Hand-over after the visit to the university's control laboratory.

They need a small tethered underwater drone with a round hull and ducted thrusters, for teaching attitude control in a swimming pool. Students write the control software. A pilot at the pool's edge drives and watches live forward video.

What they asked for:

- Depth to 5 m in chlorinated water, sealed to IP68.
- Half an hour of driving on a charge, then recharging overnight without opening the hull. Their chargers serve 14.4 V lithium packs.
- About 1 m/s ahead. It must turn on the spot and reach any attitude, upside down included.
- If it goes dead, it floats up slowly by itself.
- Without its tether it fits their transport box, 320 mm each way inside, and weighs no more than 6 kg, so that one student can carry it.
- They already have the tether: 4 mm across, with an aramid core and pairs for commands, video and a stop loop. Under pull it must not be bent tighter than 16 mm, measured to its centreline.
- Students will lift the drone out by the tether. Allow for a jerk of 150 N.
- It will hit the pool's wall. Allow for a knock of 100 N from ahead on any duct.
- People may be in the water. The pilot must be able to stop the propellers, and so must anyone beside the drone, by hand. A lost link must stop them too.
- A broken propeller is changed at the poolside with hand tools.

Volume is two a year. It is a mid-priced product: they will pay for reliable sealing, but not for show.

Our small prototype workshop will build it. There is no money for moulds, and one mechanic does all the assembly, so anything that can leak should be testable before the first dive.

**Design reasoning**

**What the pool asks for**

At 5 m the water presses with about 0.5 bar. That is mild for the walls but enough to find any bad seal. The drone must float up when dead, yet turn upside down on command. So it has to weigh almost what it displaces, with its centre of mass only just under its centre of buoyancy. The 6 kg limit therefore also caps its displacement at about 6 litres.

**Four thrusters, all pointing ahead**

One thruster with rudders is cheapest, but rudders do nothing at rest, and this drone must turn on the spot. Six thrusters in several directions would also move it sideways and up. At 2.7 A and 14.4 V each they take 233 W, or 117 Wh in half an hour. Four take 156 W, and with the electronics about 160 W, or 80 Wh.

I choose four on a 200 mm square, with all axes parallel to the nose. Equal thrust drives ahead, and pairs against each other pitch and yaw. Neighbouring propellers have opposite hands, so one diagonal against the other rolls the craft.

I estimate 7.6 N from each propeller at 2,570 rpm without grilles, still to be tested. The centre of mass lies 4.15 mm low, so at 90 degrees the righting moment is 5.01 × 9.81 × 0.00415 = 0.20 N m. In pitch or yaw the thrusters give 4 × 7.6 × 0.1 = 3.0 N m. In roll there is only propeller torque, 4 × 0.085 = 0.34 N m. That is enough, but roll is the weak axis.

**A hull in three pieces**

A true sphere of the hull's 3.8 litres would be 194 mm across and show the water 30 percent more front. I use a 170 mm hemisphere, a short barrel and a rounded tail. The barrel also gives me straight seal lands and a place for the arms.

A 6061 aluminium ring forms the middle and carries everything. Dome and tail push over its two spigots, each on a 150 × 3 O-ring. The speed controllers sit on a 4 mm aluminium tray screwed to the ring's inner flange, so their heat reaches the water. A plastic ring would block that path.

The shells are sintered PA12, since two a year pay for no mould. Their walls are mostly 6 mm, thinning to about 4.3 mm toward the nose and 4.8 mm round the tail's corner. Printed faces are too rough for O-rings, so the lands are printed with stock and turned. The nylon is porous, so both shells are then sealed with epoxy.

A faulty battery can gas, so a relief valve opens at 0.3 bar. Over the 158 mm land that is 588 N, or 147 N on each of the four M4 dome screws.

**Dry pods**

Flooded motors need no shaft seals and would save about 0.015 N m of friction. They would also bathe bearings, magnets and windings in chlorinated water. I keep the motors dry, each in its own aluminium can 44 mm across. The motor takes 39 W and delivers 0.1 N m × 269 rad/s = 27 W, so about 12 W must leave through the can's wall.

The motor is a bought frameless 40 × 8 type that drives the propeller directly. Propeller and seals need 0.085 + 0.015 = 0.1 N m, exactly its continuous rating, and the peak rating is 0.28. Higher speed on a full pack is for bursts only.

Two 696 bearings sit in the screwed-in bulkhead with the shaft's collar between them, and they take thrust both ways. Two lip seals rated for 5 bar run on a chromed track, with grease between them. The 63 mm propeller leaves 1.5 mm to the duct. A cross pin drives it and a lock nut at the front keeps it on, so once the front grille is off, it comes off forwards with one socket wrench.

Motor wires outside the arms would catch and chafe. Mine run through an aluminium tube inside each arm, with an O-ring at each end. The tube is potted, so a wet pod cannot flood the hull. Each can also has a threaded test port, through which the mechanic draws a vacuum on the finished pod before it gets wet. The screw that then shuts the port is tried with a vacuum cup, 9 mm inside and 12 mm outside, set on the can round the screw's 8 mm head. With the port 16.3 mm from the can's axis, only 5.4 mm of flat face would lie beside its middle, too little for the cup's radius of 6 mm. So the port lies at 15.5 mm, which leaves 6.2 mm, and the arm's plate is cut open there, 13 mm wide.

**Arms, ducts and the wall**

Arms and ducts are painted PA12 prints. The worst place for the 100 N knock, in line with the arm, is the duct's outermost lip. That lies 67 mm outside the heel of the duct's foot, and the two M4 screws lie 14 mm inside the heel. They see 100 × 67 / 14 = 480 N, or 240 N each. Tightened to 0.5 N m they clamp with about 0.5 / (0.2 × 0.004) = 625 N each, so the pull does not overcome the clamping force. Nylon creeps, so these screws need checking each term.

Without grilles a finger could reach the blades, and with people in the water I can't accept that. So each duct has a grille at both ends, of rings 5.8 mm apart. Behind a slot of up to 6 mm, ISO 13857 asks for 10 mm to the danger, for people of 14 and over. Younger children can reach further in, and the laboratory has yet to say whether any may be in the water; if so, the slots must be made narrower. The blades lie 16 mm behind the front grille's face. At the rear, a 30 mm duct would leave them less than 5 mm from where its lip begins to widen, so the duct is 36 mm long and leaves 10.5 mm. The rear grille is printed with the duct. The front one stands on two lugs and comes off with two M3 screws.

**Holding the tether**

A clamp alone would have to crush the tether to hold 150 N. I lead it through a bell and one and a half times round a 28 mm drum, which puts its centreline on a 16 mm radius. At a friction of 0.3 the clamp is left 150 × e^(−0.3 × 3π) = 9 N. A slack loop beyond it keeps pull off the penetrator.

A sideways jerk at the bell's mouth, 59 mm off the tail, is harder on the mounting than a straight one. It puts 150 × 59 / 45 = about 200 N on two M4 screws, or 100 N each. A slanting jerk adds a little, but stays well under the 625 N of clamping force.

**Power and stopping**

The pack is 14.4 V and 6 Ah, or 86 Wh, and charges at 2 A through a capped socket in the tail. Power runs through a main fuse, a relay and one fuse for each thruster.

A magnet key in the tail holds a reed switch closed, and anyone in the water can pull it out. The pilot's button opens a loop in the tether, as a cut tether does. A lost link or a hung program also clears the latch. The latch drops the relay and gates off the motor pulses as well, so a welded relay contact does not keep the propellers turning.

**Trim**

Printed nylon varies in density, so trim must be adjustable. Stainless plates go low on the deck ahead, and small ones go outside on the lower arms, where the hull can stay shut.

**Assembly and service**

Pods are built on the bench. The arms are screwed to the ring, and each pod slides into its arm from outside, tube first. Three screws from behind hold it, it is tested under vacuum in its place, and the duct follows. With a grille at the duct's rear, the propeller can go on only after the duct, and the front grille after that. Then come the tray, the motor plugs, the battery, the deck with ballast, the control board and the camera, and then the two shells. The trim plates and the magnet key go on last.

The battery plug lies under the dome, so changing the pack leaves the tail shut. Changing a pod does not: its plug is inside the hull, so the tail must come off.

**Check against the brief**

- Box of 320 mm: met, at 276 × 276 × 271 mm over ducts, window guard and bell.
- 6 kg: met on an estimate of 5.01 kg.
- Floats when dead: it displaces 5.07 litres, so by the estimated mass 45 to 65 g lifts it, less what the tether weighs in water, which I still have to find out; to be tested with the tether on when it is trimmed.
- 5 m, IP68: seals are chosen for it; to be tested by vacuum and in water.
- Chlorinated water: missed as drawn, since the motor cans are bare polished aluminium, which it pits beside stainless screws. They must be anodised, as the pod cones are.
- Half an hour: 86 Wh against 80 Wh. That is thin and leaves little for an ageing pack: once 7 percent of its capacity is gone, it misses the half hour at full thrust. A larger pack and cradle, or a lower thrust that still gives the speed, has to be worked out before release; to be tested.
- 1 m/s: I estimate 12 to 18 N of drag against 30 N of thrust at rest without grilles. Thrust falls with speed and the tether drags too, so both have to be worked out at 1 m/s; to be tested with grilles and tether on.
- Any attitude on the spot: the moments suffice on paper without grilles; to be tested with them on, as roll can spare only 0.34 − 0.20 = 0.14 N m. At full speed ahead it can roll only by slowing one diagonal.
- Overnight charging, hull shut: met, 6 Ah / 2 A = 3 hours, plus the slow end of the charge.
- Tether's bend: met at the drum, with 16 mm, and in the bell, with 18 mm, for pulls up to about 68 degrees off the hull's axis. Missed beyond that, where the bell's rim bends it tighter. The bell's flare must be carried on round at the same radius until no pull reaches its rim; how to do that without blocking the magnet key, the charging socket, the thimble's screws or the tether's slack loop has to be worked out.
- 150 N jerk and 100 N knock: the screws of thimble and duct hold by the sums above; the other joints and the printed pieces are to be tested.
- Stops: provided for all three cases; to be tested.
- Live video: a camera behind the nose window sends it up a pair of the tether; to be tested.
- Leak tests before the first dive: each pod has its test port, and the relief valve has a vacuum port for the hull. The screws that then shut the pods' ports are tried under the vacuum cup, so they too are tested dry.
- Propeller change at the poolside: a hexagon key frees the front grille, then a socket wrench the propeller; to be tried.
- Cost: not costed.

Two more weaknesses stay open. Nothing pushes the drone straight up or down, so when level and at rest it slowly rises, and students must drive slightly nose-down to hold depth; I must ask the laboratory whether that suits its lessons. The shaft seals wear, which is why each pod has its own leak probe; how often to renew them must be settled by a running test.

The grilles cost thrust and some roll moment, so speed, running time and roll must be tested with them on. So must the motors' heat, since they have no continuous torque to spare.

I haven't yet put the longer flare or the cans' anodising into the model below, and I won't release it until both are in.

design.py (build123d, millimetres) builds the pieces and their assembly, and ends with product, the parts list, where each made piece names the folder of its shop programs. Its other words: bodies: what moves as one, the first standing still; joins: how the copies of a body hold; joints: a tree, each at 0 in the pose drawn; holds_by: the pair that keeps a setting, or hand, or load; flexible: thin and springy; stops: copies that meet at the end of a range; cables: drawn only; order: each copy with the way it comes from, and how far; show: about six seconds of the product at work; comes_out: pulls right out; yearly: how many are made in a year; spec: the ratings, loads, sizes and flows of such a product; drives: what moves each axis; balances: it walks, flies, swims or balances. Part 1 of 3:

FILE: design.py
"""A tethered underwater quadcopter with four ducted thrusters on dry motor pods."""

import math

from build123d import *


# Hull frame: z runs toward the nose from the ducts' front plane, y is up. Arm frame: the same, with x along the arm.

# ---- Layout
THRUSTER_SQUARE = 200
POD_X = THRUSTER_SQUARE / math.sqrt(2)
ARM_ANGLES = (45, -45, -135, 135)
THRUSTERS = ("upper right", "lower right", "lower left", "upper left")
HANDS = (1, -1, 1, -1)  # neighbours turn against each other
CLEAR = {2: 2.4, 3: 3.4, 4: 4.5, 5: 5.5}  # clearance holes by thread
COARSE = {2: 0.4, 3: 0.5, 4: 0.7, 5: 0.8, 10: 1.5}  # pitches by thread
SUNK_HEAD = 6.72  # ISO 10642 M3
INSERT_HOLE, INSERT_L, INSERT_DEPTH = {3: 4, 4: 5.6}, {3: 5, 4: 8}, {3: 6.5, 4: 9.5}  # heat-set inserts by thread, 4.6 and 6.3 over the knurl

# ---- Hull
HULL_R = 85
DOME_Z = -30  # centre of the dome
DOME_INSIDE_Z = -28  # centre of its inside: the wall thins from 6 to 4
NOSE_Z = 52  # flat under the bezel
NOSE_INSIDE_Z = 40
TAIL_Z = -147  # flat that carries the fittings
TAIL_CORNER = 36
TAIL_WALL = 6
TAIL_INSIDE_CORNER = 27
TAIL_INSIDE_Z = TAIL_Z + TAIL_WALL
LAND_D = 158  # seal land of both shells
LAND_LEAD, LAND_FLARE = 4, 1.3  # lead-in of 18 degrees, whose mouth is 1.2 wider than the seated O-ring
LUG_TOP, LUG_W, LUG_CORNER = 94, 16, 2.5
LUG_ROOT = 3.2  # the cutter's corner
LUG_FRONT, LUG_REAR = -35, -70
LUG_BREAK, LUG_BREAK_R = 0.4, 89  # chamfer on the lugs' rear edges, from this radius outward
LUG_RAMP, LUG_NOSE = 4, 3  # its front slopes into the dome and is rounded
PRY_W, PRY_H = 4, 2  # notches for a screwdriver in two opposite lugs
LUG_SCREW_X = 89
TAIL_EAR_TOP, TAIL_EAR_W, TAIL_EAR_T = 98, 42, 5
TAIL_SCREWS = [(92, -14), (92, 14)]

# ---- Centre ring; its inside
RING_FRONT, RING_REAR = -46, -95
RING_BORE = 150
SPIGOT_D, SPIGOT_L, SPIGOT_LEAD = LAND_D - 0.2, 14, 1
HULL_CORD, HULL_GROOVE_D, HULL_GROOVE_W, HULL_GROOVE_AT = 3, LAND_D - 4.6, 4, 7  # for a ring of 150 x 3, stretched 2.3 percent; the groove's middle from the shoulder
FLANGE_FRONT, FLANGE_REAR, FLANGE_BORE = -62, -74, 132
PAD_X, PAD_FRONT, PAD_REAR = 82, -50, -93
ARM_SCREW_Y, ARM_SCREW_Z, ARM_SCREW_SEAT, ARM_TAP_DEPTH = 15, -68, 94, 9.5
TRAY_SCREW_R, TRAY_SCREW_ANGLES = 70.5, (10, 170, 250, 290)  # uneven, so that the tray goes in one way only
DRAIN_D, DRAIN_R = 7, 71.2  # through the foot of the flange

# ---- Window and bezel
BEZEL_W, BEZEL_H, BEZEL_CORNER, BEZEL_T = 48, 56, 14, 5
BEZEL_APERTURE = 35
BEZEL_SCREWS = [(x, y) for x in (-16, 16) for y in (-20, 20)]
BEZEL_SCREW_Z, BEZEL_HEAD_D, BEZEL_PAD_D = 54.3, 6.2, 8
BEZEL_GAP = 0.3  # to the dome's curve: it seats on the nose's flat and the four pads
GUARD_X, GUARD_T, GUARD_W, GUARD_TOP = -23.5, 5, 24, 65  # lug that guards the window
WINDOW_SEAT_D, WINDOW_Z, NOSE_APERTURE = 42, 46, 30
WINDOW_LEAD, WINDOW_FLARE = 1.6, 0.6  # lead-in for the O-ring
WINDOW_D, WINDOW_T, WINDOW_FACE_D = WINDOW_SEAT_D - 0.15, 10, BEZEL_APERTURE - 0.5
WINDOW_STEP = NOSE_Z - WINDOW_Z - 0.2  # 0.2 of play under the bezel
WINDOW_GROOVE_D, WINDOW_GROOVE_AT = WINDOW_SEAT_D - 2.3, 2.6  # in its edge, for a 1.5 mm cord

# ---- Arm
ARM_ROOT_X, ARM_ROOT_HALF = 76, 33
ARM_PLATE_D, ARM_PLATE_T = 46, 4
ARM_TOP_END, ARM_KNEE, ARM_SLOPE_END = 113, (118, -58), 135
ARM_WELL = (88, 114, 16, -56)  # free-flooding well, open to the rear: from, to, width, roof
KEY_X, KEY_L, KEY_W, KEY_H = 94, 10, 20, 3  # locates the duct
CAN_SEAT_PLAY = 0.1
ARM_SEAM = 1.2  # bevel along each flank, where the duct's foot meets it

# ---- Duct
DUCT_D, DUCT_BORE, DUCT_L = 76, 66, 36
DUCT_LIP = 2.2
FOOT_HALF, FOOT_GAP = 33, 1
FOOT_TOP, FOOT_BLEND, FOOT_FALL = -20, 11, 4
FOOT_HEEL, FOOT_TOE = 112, 125
FOOT_BEVEL, FOOT_ROUND = 3, 3  # toward the dome, and along its flanks
DUCT_SCREWS = [(98, -23), (98, 23)]
DUCT_SCREW_Z = -24.5

# ---- Grilles: their slots are under 6 wide and at least 10 from the blades; the rear one is printed with the duct
GRILLE_SLOT, GRILLE_BAR, GRILLE_T, GRILLE_SPOKES, GRILLE_HUB = 5.8, 1.8, 3, 6, 6
GRILLE_REAR, GRILLE_SEAT = 0.5 - DUCT_L, 0.3  # the front one stands on two lugs, just off the duct's lip
GRILLE_LUG_R, GRILLE_LUG_W, GRILLE_LUG_H, GRILLE_SCREW_R = 4.5, 8, 8.5, 41.5
GRILLE_SCREWS = [(0, -GRILLE_SCREW_R), (0, GRILLE_SCREW_R)]

# ---- Motor can; its inside
CAN_D, CAN_FRONT = 44, -49
CAN_REAR = RING_REAR + ARM_PLATE_T
# From the mouth inward it only narrows: seal land, thread, stator seat. So the thread stays dry, and its crests keep the stator off the land.
CAN_LAND_D, CAN_LAND_END, CAN_LEAD, CAN_FLARE = 41.8, -54, 1.2, 0.4
CAN_THREAD, CAN_PITCH, CAN_THREAD_END = 41.5, 1, -60.5
CAN_RELIEF_D, CAN_RELIEF_W, CAN_THREAD_CORE = 41.6, 2, 40.45
CAN_BORE, CAN_SEAT_LEAD = 40.05, 0.8  # the stator's seat, as long as its stack; the adhesive goes into the seat, not onto the stator
CAN_WINDING_BORE, CAN_FLOOR = 39, -79.6
CAN_WELL_D, CAN_WELL_FLOOR = 25, -89.7  # holds the lead's slack and the probe
PILLAR_D, PILLAR_TOP, PILLAR_TAP_DEPTH = 6, -82, 5.3  # carries the lead guard
CAN_SCREW_R, CAN_SCREW_COUNT, CAN_TAP_DEPTH = 18, 3, 7
SMALL_CORD, SMALL_GROOVE_W, SMALL_GROOVE_DEPTH = 1.5, 2, 1.15

# ---- Test port in the can's floor, shut by an M4 sealing screw that goes in through the arm's plate
TEST_R, TEST_ANGLE, TEST_TAP_DEPTH, TEST_ACCESS_D = 15.5, -60, 8, 13  # room for a vacuum cup of 9 x 12 round the screw's head
TEST_SCREW_L, TEST_HEAD_D, TEST_HEAD_H = 6, 8, 3.1
TEST_RING_BORE, TEST_CORD, TEST_GROOVE_W, TEST_GROOVE_DEPTH = 4.5, 1, 1.3, 0.75

# ---- Lead guide and lead guard, which shut the wires off from the rotor
NOTCH_W, NOTCH_R = 8, 15.3  # in the well's wall, on the can's y
GUIDE_PLAY, GUIDE_HOLE, GUIDE_HOLE_R, GUIDE_BRIDGE = 0.2, 4, 16.3, 4  # its hole lies under the end winding
SHIELD_D, SHIELD_Z, SHIELD_T, SHIELD_BOSS_D = CAN_WELL_D - 0.5, -80.2, 1.8, 8  # 1 smaller than the stator's bore, through which it comes out
SHIELD_DRAIN_D, SHIELD_DRAIN_Y = 1.5, 10.5  # water passes here to the probe, and tweezers lift the guard
FORK_T, FORK_PLAY, FORK_END, FORK_LEAD = 2, 0.15, -88.5, 0.6
POD_PROBE_L, POD_PROBE_AT, PROBE_PLUG = 10, (-1.5, 7.2), (3, 4, 3)

# ---- Lead tube
TUBE_Z, TUBE_HOLE, TUBE_PORT, TUBE_LEAD = -85, 9, 10, 0.7  # its seats in the can and in the ring
TUBE_D, TUBE_END_D = TUBE_PORT - 0.15, TUBE_HOLE - 0.15  # room to swivel; it has no collar, so both O-rings roll off over the socket
TUBE_BODY_L, TUBE_END_L = 44, 14.5
TUBE_L, TUBE_X = TUBE_BODY_L + TUBE_END_L, POD_X - CAN_D / 2 - TUBE_BODY_L
TUBE_PORT_GROOVE_D, TUBE_PORT_GROOVE_Z = TUBE_PORT - 2 * SMALL_GROOVE_DEPTH, 3
TUBE_GROOVE_D, TUBE_GROOVE_Z = TUBE_HOLE - 2 * SMALL_GROOVE_DEPTH, TUBE_BODY_L + 4
NECK_FLATS, NECK_L, NECK_Z = 6.7, 2.5, TUBE_L - 2.75  # the guard's fork stands here: it ties the tube to the can, and clocks the socket's key
FORK_X = TUBE_X + NECK_Z - POD_X
TUBE_BORE, TUBE_CUP_D, TUBE_CUP_END = 5, 6, 40
POTTING_END = 25  # 0.5 ml, which covers the solder joints by 17; the rest of the cup stays empty
LEAD_D = 3.4  # three wires of 0.5 mm2 in etched PTFE, each 1.3 across and bent to R4 at least, and two sensor pairs of 0.6; no jacket, so that the resin wets each
# Ways of the motor's wires and of the probe's pair round the well: points and directions
WELL_WAY = [((4, 8.3), (1, 0)), ((10, 0.5), (0, -1)), ((1, -9.5), (-1, 0)), ((-4, -4.4), (0, 1))]
PROBE_WAY = [((10.8, 0, 0), (0, -1)), ((4, -10, 0.4), (-1, -0.3)), ((0.5, -7.4, 1.6), (0, 1)), ((5, -1, 2.6), (0.2, 1)), ((0, 5, 2.8), (-1, 0))]
SOCKET_D, SOCKET_L, SOCKET_SHANK = 9.5, 8, 3
SOLDER_CUP_D, SOLDER_CUP_L, SOLDER_CUP_R = 1.1, 5, 1.9
PLUG_D, PLUG_L, PLUG_GRIP, PLUG_OUTLET_AT, PLUG_OUTLET_L = 12, 16, 6.5, 4.5, 11

# ---- Pod cone, the can's bulkhead; its inside
CONE_FRONT, CONE_FRONT_D, CONE_RIM = -28, 19, 1
CONE_FLATS, CONE_FLATS_Z = 24, -38  # for a spanner
CONE_SPIGOT_D, CONE_SPIGOT_END = CAN_LAND_D - 0.1, CAN_LAND_END + 0.3
CONE_GROOVE_D, CONE_GROOVE_Z = CAN_LAND_D - 2 * SMALL_GROOVE_DEPTH, -51.7  # ahead of the thread, which has two turns in when the O-ring meets its land
CONE_RELIEF_D, CONE_RELIEF_W, CONE_REAR = 40.1, 1.5, -62
SEAL_OD, SEAL_W, SEAL_RING_BORE, SEAL_RING_T = 16, 6, 10, 1  # two pressure seals of 6 x 16 x 6, with a ring and grease between them
SEAL_DEPTH = 2 * SEAL_W + SEAL_RING_T + 0.3
CONE_WEB_BORE = 12
BEARING_BORE, BEARING_OD, BEARING_W = 6, 15, 5  # 696
BEARING_SEATS = (-48, -58.5)  # rear faces
SPACER_D, SPACER_BORE = BEARING_OD - 0.1, 12.5
SPACER_Z = BEARING_SEATS[1] + BEARING_W
SPACER_L = BEARING_SEATS[0] - SPACER_Z
SHIM_BORE, SHIM_T = 11, 0.5
CIRCLIP_GROOVE_D, CIRCLIP_GROOVE_W, CIRCLIP_T = 15.7, 1.1, 1  # DIN 472 15 x 1
CIRCLIP_Z = BEARING_SEATS[1] - SHIM_T - 0.05 - CIRCLIP_GROOVE_W

# ---- Motor, frameless 40 x 8, 12 slots and 14 poles
STATOR_D, STATOR_BORE, STACK_L, STACK_Z, SLOTS = 40, 25.5, 8, -75, 12
WINDING_D, WINDING_BORE, WINDING_H = 37, 28.1, 3.6
ROTOR_D, ROTOR_BORE, ROTOR_L, POLES = 24.7, 17, 12, 14
ROTOR_Z = STACK_Z + (STACK_L - ROTOR_L) / 2
HUB_D, HUB_BORE, HUB_FLANGE_D, HUB_FLANGE_T = ROTOR_BORE - 0.03, 5, 20, 1.5
HUB_FRONT = ROTOR_Z + ROTOR_L + HUB_FLANGE_T
HUB_POCKET_D, HUB_NUT_Z = 12.5, -70.3  # nut and socket wrench go in here, so that nothing turns behind the magnets
HUB_PIN_Z, HUB_SLOT, HUB_SLOT_DEPTH = HUB_FRONT - 2, (13.4, 2.2), 3.2

# ---- Shaft and propeller
SHAFT_TIP, SHAFT_THREAD, SHAFT_RELIEF_D, SHAFT_RELIEF_W = -3, 4, 3, 1.1
SHAFT_COLLAR_D, SHAFT_HUB_D = 8, HUB_BORE - 0.02
HUB_SEAT_END, SHAFT_REAR = HUB_NUT_Z + 0.4, ROTOR_Z  # the nut clamps the hub on the shoulder
JOURNAL_D = BEARING_BORE + 0.005  # k5
TRACK_D, TRACK_END = BEARING_BORE - 0.05, -42.5  # the lips' chromed track, h11: the front bearing passes it without a scratch
PROP_D, PROP_PITCH, BLADES = DUCT_BORE - 3, 56, 3  # blade count and pitch
PROP_FRONT, PROP_REAR, PROP_BLADE_Z = -9.4, -27, -18
PROP_HUB_FRONT_D, PROP_HUB_REAR_D, PROP_BORE = 12, 17, 5
PROP_SEAT_D, PROP_SEAT_END = PROP_BORE - 0.06, -10  # the nut clamps its washer on this shoulder, so that nylon and pin carry no preload
PROP_PLAY = 0.2  # between washer and pin
BLADE_ROWS = [(4.5, 11, 3.2), (9, 14, 2.9), (14, 19, 2.5), (19, 23, 2.2), (24, 24, 1.9), (28, 21, 1.7), (32, 13, 1.5)]  # radius, chord, thickness
PIN_D, PIN_L, PIN_Z = 2, 12, -24.5
WASHER_D, WASHER_T = 9, 0.8  # ISO 7089 M4

# ---- Tail fittings, M10 bulkhead size
FITTING_THREAD, FITTING_HOLE, FITTING_STEM, FITTING_AF = 10, 10.2, 14, 16
FITTING_GROOVE_D, FITTING_GROOVE_DEPTH = 12.8, 1.15
FITTING_R, FITTING_END = 38, TAIL_Z + FITTING_STEM
KEY_AT, TETHER_AT, CHARGE_AT, DEPTH_AT, RELIEF_AT = [(FITTING_R * math.cos(math.radians(a)), FITTING_R * math.sin(math.radians(a))) for a in (18, 162, 230, 270, 310)]
FITTINGS = (TETHER_AT, RELIEF_AT, DEPTH_AT, CHARGE_AT)
BOSS_Z, REED_HOLES, REED_H = TAIL_Z + 16, 18, 6
REED_OFFSET = -5  # along the reed: a pole that faces its middle would not close it
REED_AT = (KEY_AT[0] + REED_OFFSET, KEY_AT[1])

# ---- Magnet key
KNOB_SOCKET_D, KNOB_SOCKET_LEAD, KNOB_VENT = 12, 0.7, 1.5
KNOB_STEM_D, KNOB_STEM_L, KNOB_COLLAR_D, KNOB_COLLAR_L = KNOB_SOCKET_D - 0.4, 12, 16, 2
KNOB_WAIST_D, KNOB_D, KNOB_HEAD_L, KNOB_L = 10, 20, 5, 20
KNOB_CORD, KNOB_GROOVE_D, KNOB_GROOVE_W, KNOB_GROOVE_Z = 2, 8.7, 2.7, -5.5
KNOB_EYE_D, KNOB_EYE_Z = 3, 6
KEY_TRAVEL = KNOB_STEM_L + 2
MAGNET_D, MAGNET_L, MAGNET_POCKET = 5, 4, 5.1

# ---- Tether and its thimble, whose z runs astern from the tail's flat
TETHER_D, TETHER_BEND, TETHER_TURNS, TETHER_PITCH = 4, 16, 1.5, 4.5
# Points and directions of its first stretch; it runs on to the pilot
TETHER_WAY = [((0, 0, -210), (0, 0, -1)), ((9, 4, -252), (1, -0.5, -1.5)), ((38, -33, -280), (1, -1.3, -0.6)), ((59, -71, -300), (0, -1, -0.8)), ((44, -82, -320), (-1, -0.4, -1.2))]
THIMBLE_FEET, THIMBLE_Y, THIMBLE_BASE_T, THIMBLE_RIM = (40, 49), 14.5, 5, 5
THIMBLE_SCREWS = [(x * THIMBLE_FEET[0] / 2, THIMBLE_Y + y * THIMBLE_FEET[1] / 2) for x in (-1, 1) for y in (-1, 1)]
DRUM_D, DRUM_W, DRUM_Z, CHEEK_T = 2 * TETHER_BEND - TETHER_D, 20, 25, 5
BELL_D, BELL_THROAT, BELL_Z, BELL_H = 34, 6, 44, 15
CLAMP_Y, CLAMP_L, CLAMP_W, CLAMP_T, CLAMP_SCREW_X, CLAMP_BITE = 34, 42, 14, 7, 15.5, 0.8
LANYARD_HOLE, LANYARD_HOLE_D = (-6, 14), 4

# ---- Equipment
TRAY_D, TRAY_T = RING_BORE - 1, 4
TRAY_FRONT = FLANGE_FRONT + TRAY_T
BATTERY_HOLE, LINK_HOLE, LEAD_HOLE_D, LEAD_SLIT = (-32, 48), (32, 48), 12, 6  # slit to the rim: the leads are laid in from the side, plugs and all
GROMMET_WALL, GROMMET_LIP = 1, 0.8
TRAY_WINDOW = (48, 44)
ESC_X, ESC_W, ESC_L, ESC_H, ESC_EAR_T, ESC_SCREW_Y = 53, 18, 32, 8, 2, 20
ESC_TERMINAL_Y, ESC_TERMINAL_H = -11, 6
POWER_BOARD, POWER_HOLES, POWER_STANDOFF, BOARD_T, BOARD_HOLE = (84, 84), (74, 74), 12, 1.6, 3.2
BOARD_CORNER, STANDOFF_AF, STANDOFF_THREAD = 4, 5.5, 6
BATTERY, BATTERY_LEAD_Y = (74, 68, 38), 29.5
CRADLE_WALL, CRADLE_FLOOR, CRADLE_H, CRADLE_PLAY = 2.5, 2, 42, 0.5
CRADLE_POSTS, CRADLE_POST_D = [(x, y) for x in (-43, 43) for y in (-26, 20)], 8  # uneven, so that the ballast can only go on below
CRADLE_WINDOW = (36, 28)
XT60, XT60_PLUG_L, XT60_NOSE_L, XT60_SHROUD = (16, 8.2, 16), 9, 7, 0.8
XT60_AT, XT60_HOLDER_WALL = (-29, 45, -40), 2  # the pack is unplugged here, under the dome
DECK_Z, DECK_T = TRAY_FRONT + CRADLE_H, 3
DECK_FRONT = DECK_Z + DECK_T
DECK_W, DECK_TOP, DECK_R = 98, 36, 68
PAD_SIZE, PAD_T = (56, 30), 3
CONTROL_BOARD, CONTROL_HOLES, CONTROL_STANDOFF = (64, 50), (54, 40), 12
CONTROL_Z = DECK_FRONT + CONTROL_STANDOFF
MOUNT_Z, MOUNT_H, MOUNT_T, MOUNT_BOSS_H = CONTROL_Z + BOARD_T, 18, 3, 4
CAMERA_Z, CAMERA_W, CAMERA_HOLES = MOUNT_Z + MOUNT_H + MOUNT_BOSS_H, 32, 28
# Leak probes in nose, ring and tail: at any pitch one of them is wet before 45 ml have come in
PROBE_W, PROBE_L, PROBE_H, RING_PROBE_Z = 5, 16, 4, -41
NOSE_PROBE_Y, NOSE_PROBE_TIP, BRACKET_T, BRACKET_TOP_W = -35.5, NOSE_INSIDE_Z - 1, 4, 6  # on a bracket of the camera mount, so that the dome comes off without a lead
TAIL_PROBE_ANGLE, TAIL_PAD, TAIL_PAD_H = 58, (9, 17), 1.5  # on a flat in the shell's corner

# ---- Ballast and trim
# It floats level by 1 percent, its weight 4.2 under its buoyancy. Ahead, on the deck: plates of 98 g and shims of 20 g, to a stack of 24.
# Astern, outside on each lower arm: up to five trim plates of 9 g, each worth 1 degree of pitch and 2 of roll; the upper arms take them too.
BALLAST_T, BALLAST_TOP, BALLAST_PLATES = 5, -36, 3
BALLAST_SHIM_T, BALLAST_SHIMS = 1, 1
BALLAST_SHIM_Z = DECK_FRONT + BALLAST_PLATES * BALLAST_T
BALLAST_FRONT = BALLAST_SHIM_Z + BALLAST_SHIMS * BALLAST_SHIM_T
BALLAST_BOLTS, CLINCH_HOLE = [(-22, -50), (22, -50)], 6.4
TRIM_X, TRIM_SIZE, TRIM_WINDOW, TRIM_T, TRIM_PLATES = 108, (18, 40), (10, 12), 2, 2
TRIM_SCREW_Y, TRIM_SCREW_L = 14, 16
TRIM_SCREWS = [(TRIM_X, -TRIM_SCREW_Y), (TRIM_X, TRIM_SCREW_Y)]

# Sockets on the power board, in the board's own x and y; a thruster's three repeat on each side
ESC_POWER_SOCKET, ESC_SIGNAL_SOCKET, POD_PROBE_SOCKET, XT30_PITCH = (36, 10), (36, -2), (36, -10), 5
XT30_H, XT60_H, GH_H, PH_H, XH_H = 10, 10, 3.5, 5.5, 7
BATTERY_SOCKET, XT60_PITCH = (25, 22), 7.2
LINK_SOCKET, TETHER_SOCKET, DEPTH_SOCKET = (-19.4, 23), (-22, -22), (-19.5, -36)
LEAK_SOCKETS, REED_SOCKET, CHARGE_SOCKET = ((29, -36), (-28.5, -36)), (-36, 21), (36, -22)
# Sockets on the control board
CONTROL_LINK_SOCKET, CAMERA_SOCKET, NOSE_PROBE_SOCKET = (6, 20), (0, -14), (10, -20.5)
# Service loops of the tail's leads: points and directions
TETHER_LOOP = [((22, -22, -95), (0, 0, -1)), ((22, -7, -110), (0, 1, 0)), ((20, 22, -111), (0, 1, 0)), ((0, 42, -112), (-1, 0, 0)), ((-21, 26, -114), (-1, -1, 0))]
DEPTH_LOOP = [((19.5, -36, -96), (0, 0, -1)), ((16, -43, -111), (-0.3, -1, -1)), ((0, -61, -123), (-1, 0, 0)), ((-16, -50, -121), (0, 1, 0)), ((-8, -38, -123), (1, 0, -0.3))]
CHARGE_LOOP = [((-36, -22, -94), (0, 0, -1)), ((-30, -12, -104), (0.6, 1, 0)), ((-14, 8, -108), (1, 1, 0)), ((2, 0, -113), (0, -1, 0)), ((-15, -21, -118), (-1, -1, 0))]
PROBE_LOOP = [((-29, -36, -94), (0, 0, -1)), ((-42, -33, -108), (-1, 0, -0.5)), ((-54, -43, -116), (0, -1, 0)), ((-36, -57, -117), (1, -0.3, 0.2)), ((-12, -67, -113), (1, -0.6, 0))]
REED_LOOP = [((36, 21, -96), (0, 0, -1)), ((42, 14, -107), (1, -1, -0.5)), ((58, -6, -120), (0, -1, 0)), ((45, -16, -119), (-1, 0, 0)), ((31, 3, -113), (0, 1, 0))]

UP = (Align.CENTER, Align.CENTER, Align.MIN)
DOWN = (Align.CENTER, Align.CENTER, Align.MAX)
FLIP = Rot(180, 0, 0)


def half_section(*points):
    """A closed outline of (radius, z) points, to revolve about z."""
    with BuildSketch(Plane.XZ, mode=Mode.PRIVATE) as section:
        with BuildLine():
            Polyline(*points, close=True)
        make_face()
    return section.sketch


def band(inner_d, outer_d, z, length):
    """The section of a bore, groove or collar."""
    return half_section((inner_d / 2, z), (outer_d / 2, z), (outer_d / 2, z + length), (inner_d / 2, z + length))


def corners(size):
    return [(x * size[0] / 2, y * size[1] / 2) for x in (-1, 1) for y in (-1, 1)]


ESC_SCREWS = [point for side in (-1, 1) for end in (-1, 1) for point in ((side * ESC_X, end * ESC_SCREW_Y), (end * ESC_SCREW_Y, side * ESC_X))]
TRAY_TAPS = ESC_SCREWS + corners(POWER_HOLES) + CRADLE_POSTS
TRAY_SCREWS = [(TRAY_SCREW_R * math.cos(math.radians(a)), TRAY_SCREW_R * math.sin(math.radians(a))) for a in TRAY_SCREW_ANGLES]
RING_TURN = Rot(0, 0, -45)  # from the hull's frame into the ring's own
TAIL_PROBE = Pos(0, TAIL_INSIDE_CORNER - LAND_D / 2, TAIL_INSIDE_Z + TAIL_INSIDE_CORNER) * Rot(TAIL_PROBE_ANGLE - 90, 0, 0) * Pos(0, 0, TAIL_PAD_H - TAIL_INSIDE_CORNER)
TEST_AT = (TEST_R * math.cos(math.radians(TEST_ANGLE)), TEST_R * math.sin(math.radians(TEST_ANGLE)))


def lug_outline(angle=0):
    """The barrel's section with its four lugs."""
    with BuildSketch(mode=Mode.PRIVATE) as outline:
        with PolarLocations(0, 1, angle):
            Circle(HULL_R)
        with PolarLocations(HULL_R, 4, angle):
            RectangleRounded(2 * (LUG_TOP - HULL_R), LUG_W, LUG_CORNER)
        fillet([v for v in outline.vertices() if abs(math.hypot(v.X, v.Y) - HULL_R) < 0.01], LUG_ROOT)
    return outline.sketch


# ---------------------------------------------------------------- Hull


def make_nose_dome():
    land = LAND_D / 2
    flat = math.sqrt(HULL_R**2 - (NOSE_Z - DOME_Z) ** 2)
    boss = math.sqrt(land**2 - (NOSE_INSIDE_Z - DOME_INSIDE_Z) ** 2)
    with BuildPart() as dome:
        extrude(Pos(0, 0, RING_FRONT) * lug_outline(), amount=LUG_FRONT + LUG_RAMP - RING_FRONT)
        with BuildSketch(Plane.XZ) as ramp:  # the lugs' fronts
            with BuildLine():
                Polyline((0, RING_FRONT), (LUG_TOP + 0.5, RING_FRONT), (LUG_TOP + 0.5, LUG_FRONT - 0.5), (HULL_R - 1, LUG_FRONT + LUG_RAMP), (0, LUG_FRONT + LUG_RAMP), close=True)
            make_face()
            fillet(ramp.vertices().group_by(Axis.X)[-1].sort_by(Axis.Y)[-1], LUG_NOSE)
        revolve(axis=Axis.Z, mode=Mode.INTERSECT)
        with BuildSketch(Plane.XZ):
            with BuildLine():
                Polyline((flat, NOSE_Z), (0, NOSE_Z), (0, LUG_FRONT), (HULL_R, LUG_FRONT), (HULL_R, DOME_Z))
                RadiusArc((flat, NOSE_Z), (HULL_R, DOME_Z), HULL_R)
            make_face()
        revolve(axis=Axis.Z)
        with BuildSketch(Plane.XZ):  # the inside, with the seal land and its lead-in
            with BuildLine():
                Polyline((boss, NOSE_INSIDE_Z), (0, NOSE_INSIDE_Z), (0, RING_FRONT), (land + LAND_FLARE, RING_FRONT), (land, RING_FRONT + LAND_LEAD), (land, DOME_INSIDE_Z))
                RadiusArc((boss, NOSE_INSIDE_Z), (land, DOME_INSIDE_Z), land)
            make_face()
        revolve(axis=Axis.Z, mode=Mode.SUBTRACT)
        with Locations(*[(x, y, NOSE_Z) for x, y in BEZEL_SCREWS]):  # the bezel's pads, with M3 inserts
            Cylinder(BEZEL_PAD_D / 2, INSERT_L[3], align=DOWN)
            Cylinder(INSERT_HOLE[3] / 2, INSERT_DEPTH[3], align=DOWN, mode=Mode.SUBTRACT)
        seat = WINDOW_SEAT_D / 2
        revolve(half_section((0, NOSE_Z), (seat + WINDOW_FLARE, NOSE_Z), (seat, NOSE_Z - WINDOW_LEAD), (seat, WINDOW_Z), (NOSE_APERTURE / 2, WINDOW_Z), (NOSE_APERTURE / 2, NOSE_INSIDE_Z), (0, NOSE_INSIDE_Z)),
                Axis.Z, mode=Mode.SUBTRACT)
        with Locations((0, 0, RING_FRONT)):
            with PolarLocations(LUG_SCREW_X, 4):  # M4 inserts
                Cylinder(INSERT_HOLE[4] / 2, INSERT_L[4] + 1, align=UP, mode=Mode.SUBTRACT)
            with PolarLocations(HULL_R, 2), Locations((0, LUG_W / 2 - PRY_W)):
                Box(LUG_W, LUG_W, PRY_H, align=Align.MIN, mode=Mode.SUBTRACT)
    return dome.part


def make_centre_ring():
    """The arm pads lie on its own x and y, the lugs between them."""
    front, rear, spigot = RING_FRONT + SPIGOT_L, RING_REAR - SPIGOT_L, SPIGOT_D / 2
    with BuildPart() as ring:
        with BuildSketch(Plane.XY.offset(LUG_REAR)):  # the lugs
            with PolarLocations(HULL_R, 4, 45):
                RectangleRounded(2 * (LUG_TOP - HULL_R), LUG_W, LUG_CORNER)
        extrude(amount=RING_FRONT - LUG_REAR)
        chamfer(ring.edges().group_by(Axis.Z)[0], LUG_BREAK)
        with BuildSketch(Plane.XY.offset(LUG_REAR)):  # their roots and the barrel between them
            add(lug_outline(45))
            Circle(LUG_BREAK_R, mode=Mode.INTERSECT)
        extrude(amount=RING_FRONT - LUG_REAR)
        revolve(band(0, 2 * HULL_R, RING_REAR, LUG_REAR - RING_REAR), Axis.Z)
        revolve(half_section((0, rear), (spigot - SPIGOT_LEAD / 2, rear), (spigot, rear + SPIGOT_LEAD), (spigot, front - SPIGOT_LEAD), (spigot - SPIGOT_LEAD / 2, front), (0, front)), Axis.Z)
        revolve(half_section((0, rear), (RING_BORE / 2 + 0.5, rear), (RING_BORE / 2, rear + 0.5), (RING_BORE / 2, FLANGE_REAR), (FLANGE_BORE / 2, FLANGE_REAR), (FLANGE_BORE / 2, FLANGE_FRONT),
                             (RING_BORE / 2, FLANGE_FRONT), (RING_BORE / 2, front - 0.5), (RING_BORE / 2 + 0.5, front), (0, front)), Axis.Z, mode=Mode.SUBTRACT)
        for z in (RING_FRONT + HULL_GROOVE_AT, RING_REAR - HULL_GROOVE_AT):
            revolve(band(HULL_GROOVE_D, LAND_D, z - HULL_GROOVE_W / 2, HULL_GROOVE_W), Axis.Z, mode=Mode.SUBTRACT)
        with PolarLocations(PAD_X, 4), Locations(Plane.YZ):  # on each pad: x across, y along the hull
            with Locations((0, (PAD_FRONT + PAD_REAR) / 2)):
                Box(60, PAD_FRONT - PAD_REAR, 5, align=UP, mode=Mode.SUBTRACT)
            with Locations((-ARM_SCREW_Y, ARM_SCREW_Z), (ARM_SCREW_Y, ARM_SCREW_Z)):  # M4, blind, so that they need no seal
                Cylinder(2, ARM_TAP_DEPTH, align=DOWN, mode=Mode.SUBTRACT)
                Cylinder(1.65, ARM_TAP_DEPTH + 2, align=DOWN, mode=Mode.SUBTRACT)
            with Locations((0, TUBE_Z)):
                CounterSinkHole(TUBE_PORT / 2, TUBE_PORT / 2 + TUBE_LEAD, 10, 60)
        with Locations((0, 0, RING_FRONT)), PolarLocations(LUG_SCREW_X, 4, 45):
            Hole(CLEAR[4] / 2, RING_FRONT - LUG_REAR + 1)
        with Locations(RING_TURN * Pos(0, 0, FLANGE_FRONT)):
            with Locations(*TRAY_SCREWS):  # M3
                Hole(1.5, FLANGE_FRONT - FLANGE_REAR + 1)
            with Locations((0, -DRAIN_R)):
                Hole(DRAIN_D / 2, FLANGE_FRONT - FLANGE_REAR + 1)
    return ring.part


def make_tail_shell():
    land = LAND_D / 2
    with BuildPart() as tail:
        with Locations((0, 0, RING_REAR)):
            Cylinder(HULL_R, RING_REAR - TAIL_Z, align=DOWN)
        fillet(tail.edges().sort_by(Axis.Z)[0], TAIL_CORNER)
        with BuildSketch(Plane.XY.offset(RING_REAR)):  # ears behind the arms
            with PolarLocations(TAIL_EAR_TOP - 15, 4, 45):
                RectangleRounded(30, TAIL_EAR_W, 6)
        extrude(amount=-TAIL_EAR_T)
        with BuildSketch(Plane.XZ) as inside:
            with BuildLine():
                Polyline((0, RING_REAR), (land + LAND_FLARE, RING_REAR), (land, RING_REAR - LAND_LEAD), (land, TAIL_INSIDE_Z), (0, TAIL_INSIDE_Z), close=True)
            make_face()
            fillet(inside.vertices().group_by(Axis.Y)[0].sort_by(Axis.X)[-1], TAIL_INSIDE_CORNER)
        revolve(axis=Axis.Z, mode=Mode.SUBTRACT)
        with BuildSketch(Plane.XY.offset(TAIL_INSIDE_Z)):  # bosses behind the blind holes
            with Locations((KEY_AT[0] + REED_OFFSET / 2, KEY_AT[1])):
                RectangleRounded(KNOB_SOCKET_D + 10 + abs(REED_OFFSET), REED_HOLES + 9, 4)
            with Locations(*THIMBLE_SCREWS):
                Circle(INSERT_HOLE[4] + 0.4)
        extrude(amount=BOSS_Z - TAIL_INSIDE_Z)
        with Locations(TAIL_PROBE):
            Box(*TAIL_PAD, 2 * TAIL_PAD_H, align=DOWN)
        with Locations((0, 0, RING_REAR)), PolarLocations(0, 4, 45), Locations(*TAIL_SCREWS):
            Hole(CLEAR[4] / 2, TAIL_EAR_T + 1)
        with Locations((0, 0, TAIL_Z)):
            with Locations(*FITTINGS):
                Cylinder(FITTING_HOLE / 2, TAIL_WALL, align=UP, mode=Mode.SUBTRACT)
            with Locations(KEY_AT):  # the key's socket; a groove lets the water past its O-ring
                Cylinder(KNOB_SOCKET_D / 2, KNOB_STEM_L + 0.5, align=UP, mode=Mode.SUBTRACT)
                Cone(KNOB_SOCKET_D / 2 + KNOB_SOCKET_LEAD, KNOB_SOCKET_D / 2, 3 * KNOB_SOCKET_LEAD, align=UP, mode=Mode.SUBTRACT)
                Box(KNOB_SOCKET_D / 2 + 1, KNOB_VENT, KNOB_STEM_L + 0.5, align=(Align.MAX, Align.CENTER, Align.MIN), mode=Mode.SUBTRACT)
            with Locations(*THIMBLE_SCREWS):  # M4 inserts
                Cylinder(INSERT_HOLE[4] / 2, INSERT_DEPTH[4], align=UP, mode=Mode.SUBTRACT)
        with Locations((*REED_AT, BOSS_Z)), GridLocations(0, REED_HOLES, 1, 2):
            Cylinder(1.15, 8, align=DOWN, mode=Mode.SUBTRACT)
    return tail.part


def make_window():
    """A plug that seals on its edge: the water holds it on its seat, and the bezel only keeps it in."""
    rim, face = WINDOW_D / 2, WINDOW_FACE_D / 2
    with BuildPart() as window:
        revolve(half_section((0, 0), (rim - 0.5, 0), (rim, 0.5), (rim, WINDOW_STEP), (face, WINDOW_STEP), (face, WINDOW_T), (0, WINDOW_T)), Axis.Z)
        revolve(band(WINDOW_GROOVE_D, WINDOW_SEAT_D, WINDOW_GROOVE_AT - SMALL_GROOVE_W / 2, SMALL_GROOVE_W), Axis.Z, mode=Mode.SUBTRACT)
    return window.part


def make_bezel():
    with BuildPart() as bezel:
        with BuildSketch(Plane.XY.offset(NOSE_INSIDE_Z)):
            RectangleRounded(BEZEL_W, BEZEL_H, BEZEL_CORNER)
        extrude(amount=30)
        with Locations((0, 0, DOME_Z)):
            Sphere(HULL_R + BEZEL_T, mode=Mode.INTERSECT)
        fillet(bezel.faces().filter_by(GeomType.SPHERE)[0].outer_wire().edges(), 1.5)
        with BuildSketch(Plane.YZ.offset(GUARD_X)):
            with Locations((0, GUARD_TOP)):
                RectangleRounded(GUARD_W, GUARD_TOP - NOSE_INSIDE_Z, 4, align=(Align.CENTER, Align.MAX))
        extrude(amount=GUARD_T / 2, both=True)
        with BuildSketch(Plane.XZ):  # the underside follows the dome
            with Locations((0, DOME_Z)):
                Circle(HULL_R + BEZEL_GAP)
            with Locations((0, NOSE_Z)):
                Rectangle(HULL_R, HULL_R / 2, align=(Align.MIN, Align.MAX), mode=Mode.INTERSECT)
        revolve(axis=Axis.Z, mode=Mode.SUBTRACT)
        with Locations(*[(x, y, NOSE_Z) for x, y in BEZEL_SCREWS]):
            Cylinder(BEZEL_PAD_D / 2 + BEZEL_GAP, BEZEL_T, align=DOWN, mode=Mode.SUBTRACT)
        face = WINDOW_Z + WINDOW_T
        revolve(half_section((0, NOSE_Z), (BEZEL_APERTURE / 2, NOSE_Z), (BEZEL_APERTURE / 2, face), (BEZEL_APERTURE / 2 + 2, face + 4.5), (0, face + 4.5)), Axis.Z, mode=Mode.SUBTRACT)
        with Locations(*[(x, y, BEZEL_SCREW_Z) for x, y in BEZEL_SCREWS]):
            Cylinder(CLEAR[3] / 2, BEZEL_T, align=DOWN, mode=Mode.SUBTRACT)
            Cylinder(BEZEL_HEAD_D / 2, BEZEL_T, align=UP, mode=Mode.SUBTRACT)
    return bezel.part


# ---------------------------------------------------------------- Arm and duct


def make_arm():
    well_from, well_to, well_w, well_roof = ARM_WELL
    with BuildPart() as arm:
        with BuildSketch(Plane.XY.offset(RING_REAR)):
            with BuildLine():
                rim = CenterArc((POD_X, 0), ARM_PLATE_D / 2, -81, 162)
                Polyline(rim @ 1, (ARM_ROOT_X, ARM_ROOT_HALF), (ARM_ROOT_X, -ARM_ROOT_HALF), rim @ 0)
            make_face()
        extrude(amount=RING_FRONT - RING_REAR)
        fillet([e for e in arm.edges().group_by(Axis.Z)[0] if e.center().X > ARM_ROOT_X + 1], 1.5)
        chamfer([e for e in arm.edges().group_by(Axis.Z)[-1] if e.center().X > ARM_ROOT_X + 1], ARM_SEAM)
        with BuildSketch(Plane.XZ):  # the slanted end, down to the plate under the can
            with BuildLine():
                Polyline((ARM_TOP_END, RING_FRONT), ARM_KNEE, (ARM_SLOPE_END, CAN_REAR), (POD_X + CAN_D, CAN_REAR), (POD_X + CAN_D, RING_FRONT), close=True)
            make_face()
        extrude(amount=ARM_ROOT_HALF, both=True, mode=Mode.SUBTRACT)
        with Locations((POD_X, 0, CAN_REAR)):  # cradle: the can is pushed home against it, and its lead tube clocks it
            Cylinder(CAN_D / 2 + CAN_SEAT_PLAY, RING_FRONT - CAN_REAR, align=UP, mode=Mode.SUBTRACT)
        Cylinder(HULL_R + 0.3, -RING_REAR, align=DOWN, mode=Mode.SUBTRACT)
        with Locations((PAD_X, 0, (PAD_FRONT + PAD_REAR) / 2)):  # key that seats on the ring's pad
            Box(6, 44, PAD_FRONT - PAD_REAR - 0.4, align=(Align.MIN, Align.CENTER, Align.CENTER))
        with BuildSketch(Plane.XY.offset(RING_REAR)):
            with Locations(((well_from + well_to) / 2, 0)):
                RectangleRounded(well_to - well_from, well_w, 4)
        extrude(amount=well_roof - RING_REAR, mode=Mode.SUBTRACT)
        with Locations(Plane.YZ.offset(PAD_X)):
            with Locations((0, TUBE_Z)):
                Cylinder(TUBE_PORT / 2 + TUBE_LEAD, POD_X - PAD_X, align=UP, mode=Mode.SUBTRACT)
                Box(TUBE_HOLE, TUBE_Z - RING_REAR, well_from + 4 - PAD_X, align=(Align.CENTER, Align.MAX, Align.MIN), mode=Mode.SUBTRACT)  # drains into the well
            with Locations((-ARM_SCREW_Y, ARM_SCREW_Z, ARM_SCREW_SEAT - PAD_X), (ARM_SCREW_Y, ARM_SCREW_Z, ARM_SCREW_SEAT - PAD_X)):
                Cylinder(CLEAR[4] / 2, ARM_SCREW_SEAT - PAD_X, align=DOWN, mode=Mode.SUBTRACT)
                Cylinder(WASHER_D / 2 + 0.3, POD_X - ARM_SCREW_SEAT, align=UP, mode=Mode.SUBTRACT)
        with Locations((0, 0, RING_FRONT)):
            with Locations((KEY_X, 0)):
                Box(KEY_L + 0.4, KEY_W + 0.4, KEY_H + 0.5, align=DOWN, mode=Mode.SUBTRACT)
            with Locations(*DUCT_SCREWS):  # M4 inserts
                Cylinder(INSERT_HOLE[4] / 2, INSERT_DEPTH[4] + 1, align=DOWN, mode=Mode.SUBTRACT)
        with Locations((0, 0, RING_REAR)):
            with Locations(*TAIL_SCREWS, *TRIM_SCREWS):  # M4 inserts
                Cylinder(INSERT_HOLE[4] / 2, INSERT_DEPTH[4], align=UP, mode=Mode.SUBTRACT)
            with Locations(*TRIM_SCREWS):  # one screw suits any stack
                Cylinder(CLEAR[4] / 2, TRIM_SCREW_L + 1, align=UP, mode=Mode.SUBTRACT)
        with Locations(Location((POD_X, 0, RING_REAR), (180, 0, 0))), PolarLocations(CAN_SCREW_R, CAN_SCREW_COUNT):
            CounterSinkHole(CLEAR[3] / 2, SUNK_HEAD / 2, ARM_PLATE_T, 90)
        with BuildSketch(Plane.XY.offset(RING_REAR)):  # for the test screw and its vacuum cup, open to the rim
            with Locations((POD_X, 0)), PolarLocations(TEST_R + TEST_ACCESS_D / 2, 1, TEST_ANGLE):
                SlotCenterToCenter(TEST_ACCESS_D, TEST_ACCESS_D)
        extrude(amount=ARM_PLATE_T, mode=Mode.SUBTRACT)
    return arm.part


def grille_bars(hub, rings, root):
    """Rings round a hub, each a slot's width from the last, on spokes that run from the radius root to the middle of the duct's wall."""
    with BuildSketch(mode=Mode.PRIVATE) as bars:
        for n in range(rings, 0, -1):  # from outside in
            radius = hub + n * (GRILLE_SLOT + GRILLE_BAR)
            Circle(radius)
            Circle(radius - GRILLE_BAR, mode=Mode.SUBTRACT)
        with PolarLocations(root, GRILLE_SPOKES, 30):
            Rectangle((DUCT_D + DUCT_BORE) / 4 - root, GRILLE_BAR, align=(Align.MIN, Align.CENTER))
    return bars.sketch


def grille_lugs():
    """The duct's lugs and the front grille's ears share this outline."""
    with BuildSketch(mode=Mode.PRIVATE) as lugs:
        with PolarLocations(GRILLE_SCREW_R, 2, 90):
            Circle(GRILLE_LUG_R)
            Rectangle(GRILLE_SCREW_R - (DUCT_D + DUCT_BORE) / 4, GRILLE_LUG_W, align=(Align.MAX, Align.CENTER))
    return lugs.sketch


def make_front_grille():
    """Two screws free it when a propeller is changed."""
    with BuildPart() as grille:
        with BuildSketch():
            add(grille_bars(GRILLE_HUB, 4, GRILLE_HUB / 2))
            Circle(GRILLE_HUB)
            add(grille_lugs())
        extrude(amount=GRILLE_T)
        with Locations((0, 0, GRILLE_T)), Locations(*GRILLE_SCREWS):
            CounterSinkHole(CLEAR[3] / 2, SUNK_HEAD / 2, GRILLE_T, 90)
    return grille.part


def make_duct():
    outer, bore, reach = DUCT_D / 2, DUCT_BORE / 2, POD_X - ARM_ROOT_X + 15
    axis = Axis((POD_X, 0, 0), (0, 0, 1))
    with BuildPart() as duct:
        with BuildSketch(Plane.XZ.shift_origin((POD_X, 0, 0))):  # the foot flares out of the ring
            with BuildLine():
                Polyline((outer + FOOT_BLEND, FOOT_TOP), (reach, FOOT_TOP - FOOT_FALL), (reach, RING_FRONT), (bore, RING_FRONT), (bore, FOOT_TOP + FOOT_BLEND), (outer - 0.2, FOOT_TOP + FOOT_BLEND))
                TangentArc((outer + FOOT_BLEND, FOOT_TOP), (outer - 0.2, FOOT_TOP + FOOT_BLEND), tangent=(FOOT_BLEND + outer - reach, FOOT_FALL))
            make_face()
        revolve(axis=axis)
        with BuildSketch(Plane.XY.offset(RING_FRONT)):
            with BuildLine():
                Polyline((ARM_ROOT_X, -FOOT_HALF), (POD_X - 3, 0.4 - outer), (POD_X - 3, outer - 0.4), (ARM_ROOT_X, FOOT_HALF), close=True)
            make_face()
            Circle(HULL_R + FOOT_GAP, mode=Mode.SUBTRACT)
        extrude(amount=-RING_FRONT, mode=Mode.INTERSECT)
        flanks = duct.faces().filter_by(GeomType.PLANE).filter_by(lambda f: abs(f.normal_at().Y) > 0.95)
        fillet([e for f in flanks for e in f.edges() if e.geom_type != GeomType.LINE and e.length > FOOT_BLEND], FOOT_ROUND)
        root = HULL_R + FOOT_GAP
        revolve(half_section((root - 1, FOOT_TOP - 2 * FOOT_BEVEL - 2), (root + FOOT_BEVEL + 1, FOOT_TOP + 2), (root - 1, FOOT_TOP + 2)), Axis.Z, mode=Mode.SUBTRACT)
        with BuildSketch(Plane.XZ):  # cut back behind the ring, to free the wash
            with BuildLine():
                Polyline((FOOT_HEEL, RING_FRONT), (FOOT_TOE, DUCT_LIP - DUCT_L), (POD_X, DUCT_LIP - DUCT_L), (POD_X, RING_FRONT), close=True)
            make_face()
        extrude(amount=DUCT_D, both=True, mode=Mode.SUBTRACT)
        with BuildSketch(Plane.XZ.shift_origin((POD_X, 0, 0))):
            with Locations(((outer + bore) / 2, -DUCT_L / 2)):
                RectangleRounded(outer - bore, DUCT_L, DUCT_LIP)
        revolve(axis=axis)
        with Locations((KEY_X, 0, RING_FRONT)):
            Box(KEY_L, KEY_W, KEY_H, align=DOWN)
        chamfer(duct.edges().group_by(Axis.Z)[0], 0.6)
        with Locations((0, 0, DUCT_SCREW_Z)), Locations(*DUCT_SCREWS):
            Cylinder(CLEAR[4] / 2, DUCT_SCREW_Z - RING_FRONT, align=DOWN, mode=Mode.SUBTRACT)
            Cylinder(4, 10, align=UP, mode=Mode.SUBTRACT)
        inner = CONE_FLATS / 2 + GRILLE_SLOT  # the rear grille's first ring goes round the pod's cone
        extrude(Pos(POD_X, 0, GRILLE_REAR) * grille_bars(CONE_FLATS / 2, 2, inner + GRILLE_BAR / 2), amount=GRILLE_T, dir=(0, 0, 1))
        extrude(Pos(POD_X, 0, GRILLE_SEAT - GRILLE_LUG_H) * grille_lugs(), amount=GRILLE_LUG_H, dir=(0, 0, 1))
        with Locations((POD_X, 0, GRILLE_SEAT)), Locations(*GRILLE_SCREWS):  # M3 inserts
            Cylinder(INSERT_HOLE[3] / 2, INSERT_DEPTH[3], align=DOWN, mode=Mode.SUBTRACT)
    return duct.part

# ---------------------------------------------------------------- Pod


def make_motor_can():
    """Its three screws hold it, on the arm or on a plate in the vise, while the cone is turned."""
    land, core, relief, stack_front = CAN_LAND_D / 2, CAN_THREAD_CORE / 2, CAN_THREAD_END - CAN_RELIEF_W, STACK_Z + STACK_L
    with BuildPart() as can:
        with Locations((0, 0, CAN_REAR)):
            Cylinder(CAN_D / 2, CAN_FRONT - CAN_REAR, align=UP)
        chamfer(can.edges().sort_by(Axis.Z)[0], 0.3)
        revolve(half_section((0, CAN_FRONT), (land + CAN_FLARE, CAN_FRONT), (land, CAN_FRONT - CAN_LEAD), (land, CAN_LAND_END), (CAN_THREAD / 2, CAN_LAND_END), (CAN_THREAD / 2, CAN_THREAD_END),
                             (CAN_RELIEF_D / 2, CAN_THREAD_END), (CAN_RELIEF_D / 2, relief), (core, relief), (core, stack_front + CAN_SEAT_LEAD), (CAN_BORE / 2, stack_front), (CAN_BORE / 2, STACK_Z),
                             (CAN_WINDING_BORE / 2, STACK_Z), (CAN_WINDING_BORE / 2, CAN_FLOOR), (CAN_WELL_D / 2, CAN_FLOOR), (CAN_WELL_D / 2, CAN_WELL_FLOOR), (PILLAR_D / 2, CAN_WELL_FLOOR),
                             (PILLAR_D / 2, PILLAR_TOP), (0, PILLAR_TOP)), Axis.Z, mode=Mode.SUBTRACT)
        with BuildSketch(Plane.XY.offset(CAN_FLOOR)):  # for the lead guide
            SlotCenterPoint((0, CAN_WELL_D / 2), (0, NOTCH_R), NOTCH_W)
        extrude(amount=CAN_WELL_FLOOR - CAN_FLOOR, mode=Mode.SUBTRACT)
        with Locations(Location((-CAN_D / 2, 0, TUBE_Z), (0, -90, 0))):
            CounterSinkHole(TUBE_HOLE / 2, TUBE_HOLE / 2 + TUBE_LEAD, TUBE_END_L, 60)
        with Locations((0, 0, PILLAR_TOP)):  # M3, blind
            Cylinder(1.5, PILLAR_TAP_DEPTH, align=DOWN, mode=Mode.SUBTRACT)
            Cylinder(1.25, PILLAR_TAP_DEPTH + 1, align=DOWN, mode=Mode.SUBTRACT)
        with Locations((0, 0, CAN_REAR)):
            with PolarLocations(CAN_SCREW_R, CAN_SCREW_COUNT):  # M3, blind
                Cylinder(1.5, CAN_TAP_DEPTH, align=UP, mode=Mode.SUBTRACT)
                Cylinder(1.25, CAN_TAP_DEPTH + 1.5, align=UP, mode=Mode.SUBTRACT)
            with Locations(TEST_AT):  # M4, through
                Cylinder(2, TEST_TAP_DEPTH, align=UP, mode=Mode.SUBTRACT)
                Cylinder(1.65, CAN_FLOOR - CAN_REAR, align=UP, mode=Mode.SUBTRACT)
    return can.part


def make_pod_cone():
    """O-ring and thread go in with silicone grease, to 3 N m."""
    relief, thread, spigot, nose = CONE_SPIGOT_END - CONE_RELIEF_W, CAN_THREAD / 2, CONE_SPIGOT_D / 2, CONE_RELIEF_D / 2
    shoulder = BEARING_SEATS[0] + BEARING_W
    with BuildPart() as cone:
        revolve(half_section((0, CONE_FRONT), (CONE_FRONT_D / 2, CONE_FRONT), (CAN_D / 2, CAN_FRONT + CONE_RIM), (CAN_D / 2, CAN_FRONT), (spigot, CAN_FRONT), (spigot, CONE_SPIGOT_END), (nose, CONE_SPIGOT_END),
                             (nose, relief), (thread, relief), (thread, CAN_THREAD_END + thread - nose), (nose, CAN_THREAD_END), (nose, CONE_REAR + 0.4), (nose - 0.4, CONE_REAR), (0, CONE_REAR)), Axis.Z)
        revolve(band(CONE_GROOVE_D, CAN_D, CONE_GROOVE_Z - SMALL_GROOVE_W / 2, SMALL_GROOVE_W), Axis.Z, mode=Mode.SUBTRACT)
        revolve(half_section((0, CONE_FRONT), (SEAL_OD / 2 + 0.3, CONE_FRONT), (SEAL_OD / 2, CONE_FRONT - 0.8), (SEAL_OD / 2, CONE_FRONT - SEAL_DEPTH), (CONE_WEB_BORE / 2, CONE_FRONT - SEAL_DEPTH),
                             (CONE_WEB_BORE / 2, shoulder), (BEARING_OD / 2, shoulder), (BEARING_OD / 2, CONE_REAR + 0.5), (BEARING_OD / 2 + 0.5, CONE_REAR), (0, CONE_REAR)), Axis.Z, mode=Mode.SUBTRACT)
        revolve(band(0, CIRCLIP_GROOVE_D, CIRCLIP_Z, CIRCLIP_GROOVE_W), Axis.Z, mode=Mode.SUBTRACT)
        with Locations((0, 0, CONE_FLATS_Z)), PolarLocations(CONE_FLATS / 2, 2, 90):
            Box(CAN_D / 2, CAN_D, CONE_FRONT - CONE_FLATS_Z, align=(Align.MIN, Align.CENTER, Align.MIN), mode=Mode.SUBTRACT)
    return cone.part


def make_shaft():
    tip, seat, track, journal, collar, hub = SHAFT_THREAD / 2, PROP_SEAT_D / 2, TRACK_D / 2, JOURNAL_D / 2, SHAFT_COLLAR_D / 2, SHAFT_HUB_D / 2
    collar_front, collar_rear = SPACER_Z + SPACER_L, SPACER_Z
    with BuildPart() as shaft:
        revolve(half_section((0, SHAFT_TIP), (tip - 0.5, SHAFT_TIP), (tip, SHAFT_TIP - 0.5), (tip, PROP_SEAT_END), (seat, PROP_SEAT_END), (seat, PROP_REAR), (track, PROP_REAR - 1.5),
                             (track, TRACK_END), (journal, TRACK_END), (journal, collar_front), (collar, collar_front), (collar, collar_rear), (journal, collar_rear), (journal, HUB_FRONT + 0.2),
                             (journal - 0.2, HUB_FRONT), (hub, HUB_FRONT), (hub, HUB_SEAT_END + 0.3), (hub - 0.3, HUB_SEAT_END), (tip, HUB_SEAT_END), (tip, SHAFT_REAR + 0.5), (tip - 0.5, SHAFT_REAR),
                             (0, SHAFT_REAR)), Axis.Z)
        for z in (PROP_SEAT_END, HUB_SEAT_END - SHAFT_RELIEF_W):
            revolve(band(SHAFT_RELIEF_D, SHAFT_COLLAR_D, z, SHAFT_RELIEF_W), Axis.Z, mode=Mode.SUBTRACT)
        with Locations((0, 0, PIN_Z), (0, 0, HUB_PIN_Z)):
            Cylinder(PIN_D / 2, SHAFT_COLLAR_D, rotation=(0, 90, 0), mode=Mode.SUBTRACT)
    return shaft.part


def make_rotor_hub():
    """Held like the propeller, by a cross pin and a lock nut; it comes off, magnets and all, when the bearings are changed."""
    with BuildPart() as hub:
        revolve(half_section((HUB_BORE / 2, HUB_NUT_Z), (HUB_POCKET_D / 2, HUB_NUT_Z), (HUB_POCKET_D / 2, ROTOR_Z), (HUB_D / 2 - 0.5, ROTOR_Z), (HUB_D / 2, ROTOR_Z + 0.5),
                             (HUB_D / 2, ROTOR_Z + ROTOR_L), (HUB_FLANGE_D / 2, ROTOR_Z + ROTOR_L), (HUB_FLANGE_D / 2, HUB_FRONT), (HUB_BORE / 2, HUB_FRONT)), Axis.Z)
        with BuildSketch(Plane.XY.offset(HUB_FRONT)):
            SlotOverall(*HUB_SLOT)
        extrude(amount=-HUB_SLOT_DEPTH, mode=Mode.SUBTRACT)
    return hub.part


def make_bearing_spacer():
    """Between the outer rings, so that the circlip holds both against the cone's shoulder."""
    with BuildPart() as spacer:
        Cylinder(SPACER_D / 2, SPACER_L, align=UP)
        chamfer(spacer.edges().filter_by(GeomType.CIRCLE), 0.3)
        Hole(SPACER_BORE / 2)
    return spacer.part


def make_lead_tube():
    """Carries the motor's wires dry from the can to a socket in its inner end, and floats on an O-ring at each end.
    It is potted upright, drawn out of the can on the lead's slack: the bonded socket is the dam, and the resin goes in by a needle from the open end, where the air leaves."""
    body, end, bore, cup = TUBE_D / 2, TUBE_END_D / 2, TUBE_BORE / 2, TUBE_CUP_D / 2
    with BuildPart() as tube:
        revolve(half_section((cup, 0), (body - 0.5, 0), (body, 0.5), (body, TUBE_BODY_L), (end, TUBE_BODY_L), (end, TUBE_L - 0.5), (end - 0.5, TUBE_L), (bore + 0.5, TUBE_L), (bore, TUBE_L - 0.5),
                             (bore, TUBE_CUP_END + 0.3), (cup, TUBE_CUP_END)), Axis.Z)
        for d, z in ((TUBE_PORT_GROOVE_D, TUBE_PORT_GROOVE_Z), (TUBE_GROOVE_D, TUBE_GROOVE_Z)):
            revolve(band(d, TUBE_PORT, z - SMALL_GROOVE_W / 2, SMALL_GROOVE_W), Axis.Z, mode=Mode.SUBTRACT)
        with Locations((0, 0, NECK_Z)), PolarLocations(NECK_FLATS / 2, 2, 90):
            Box(TUBE_D, TUBE_D, NECK_L, align=(Align.MIN, Align.CENTER, Align.CENTER), mode=Mode.SUBTRACT)
    return tube.part
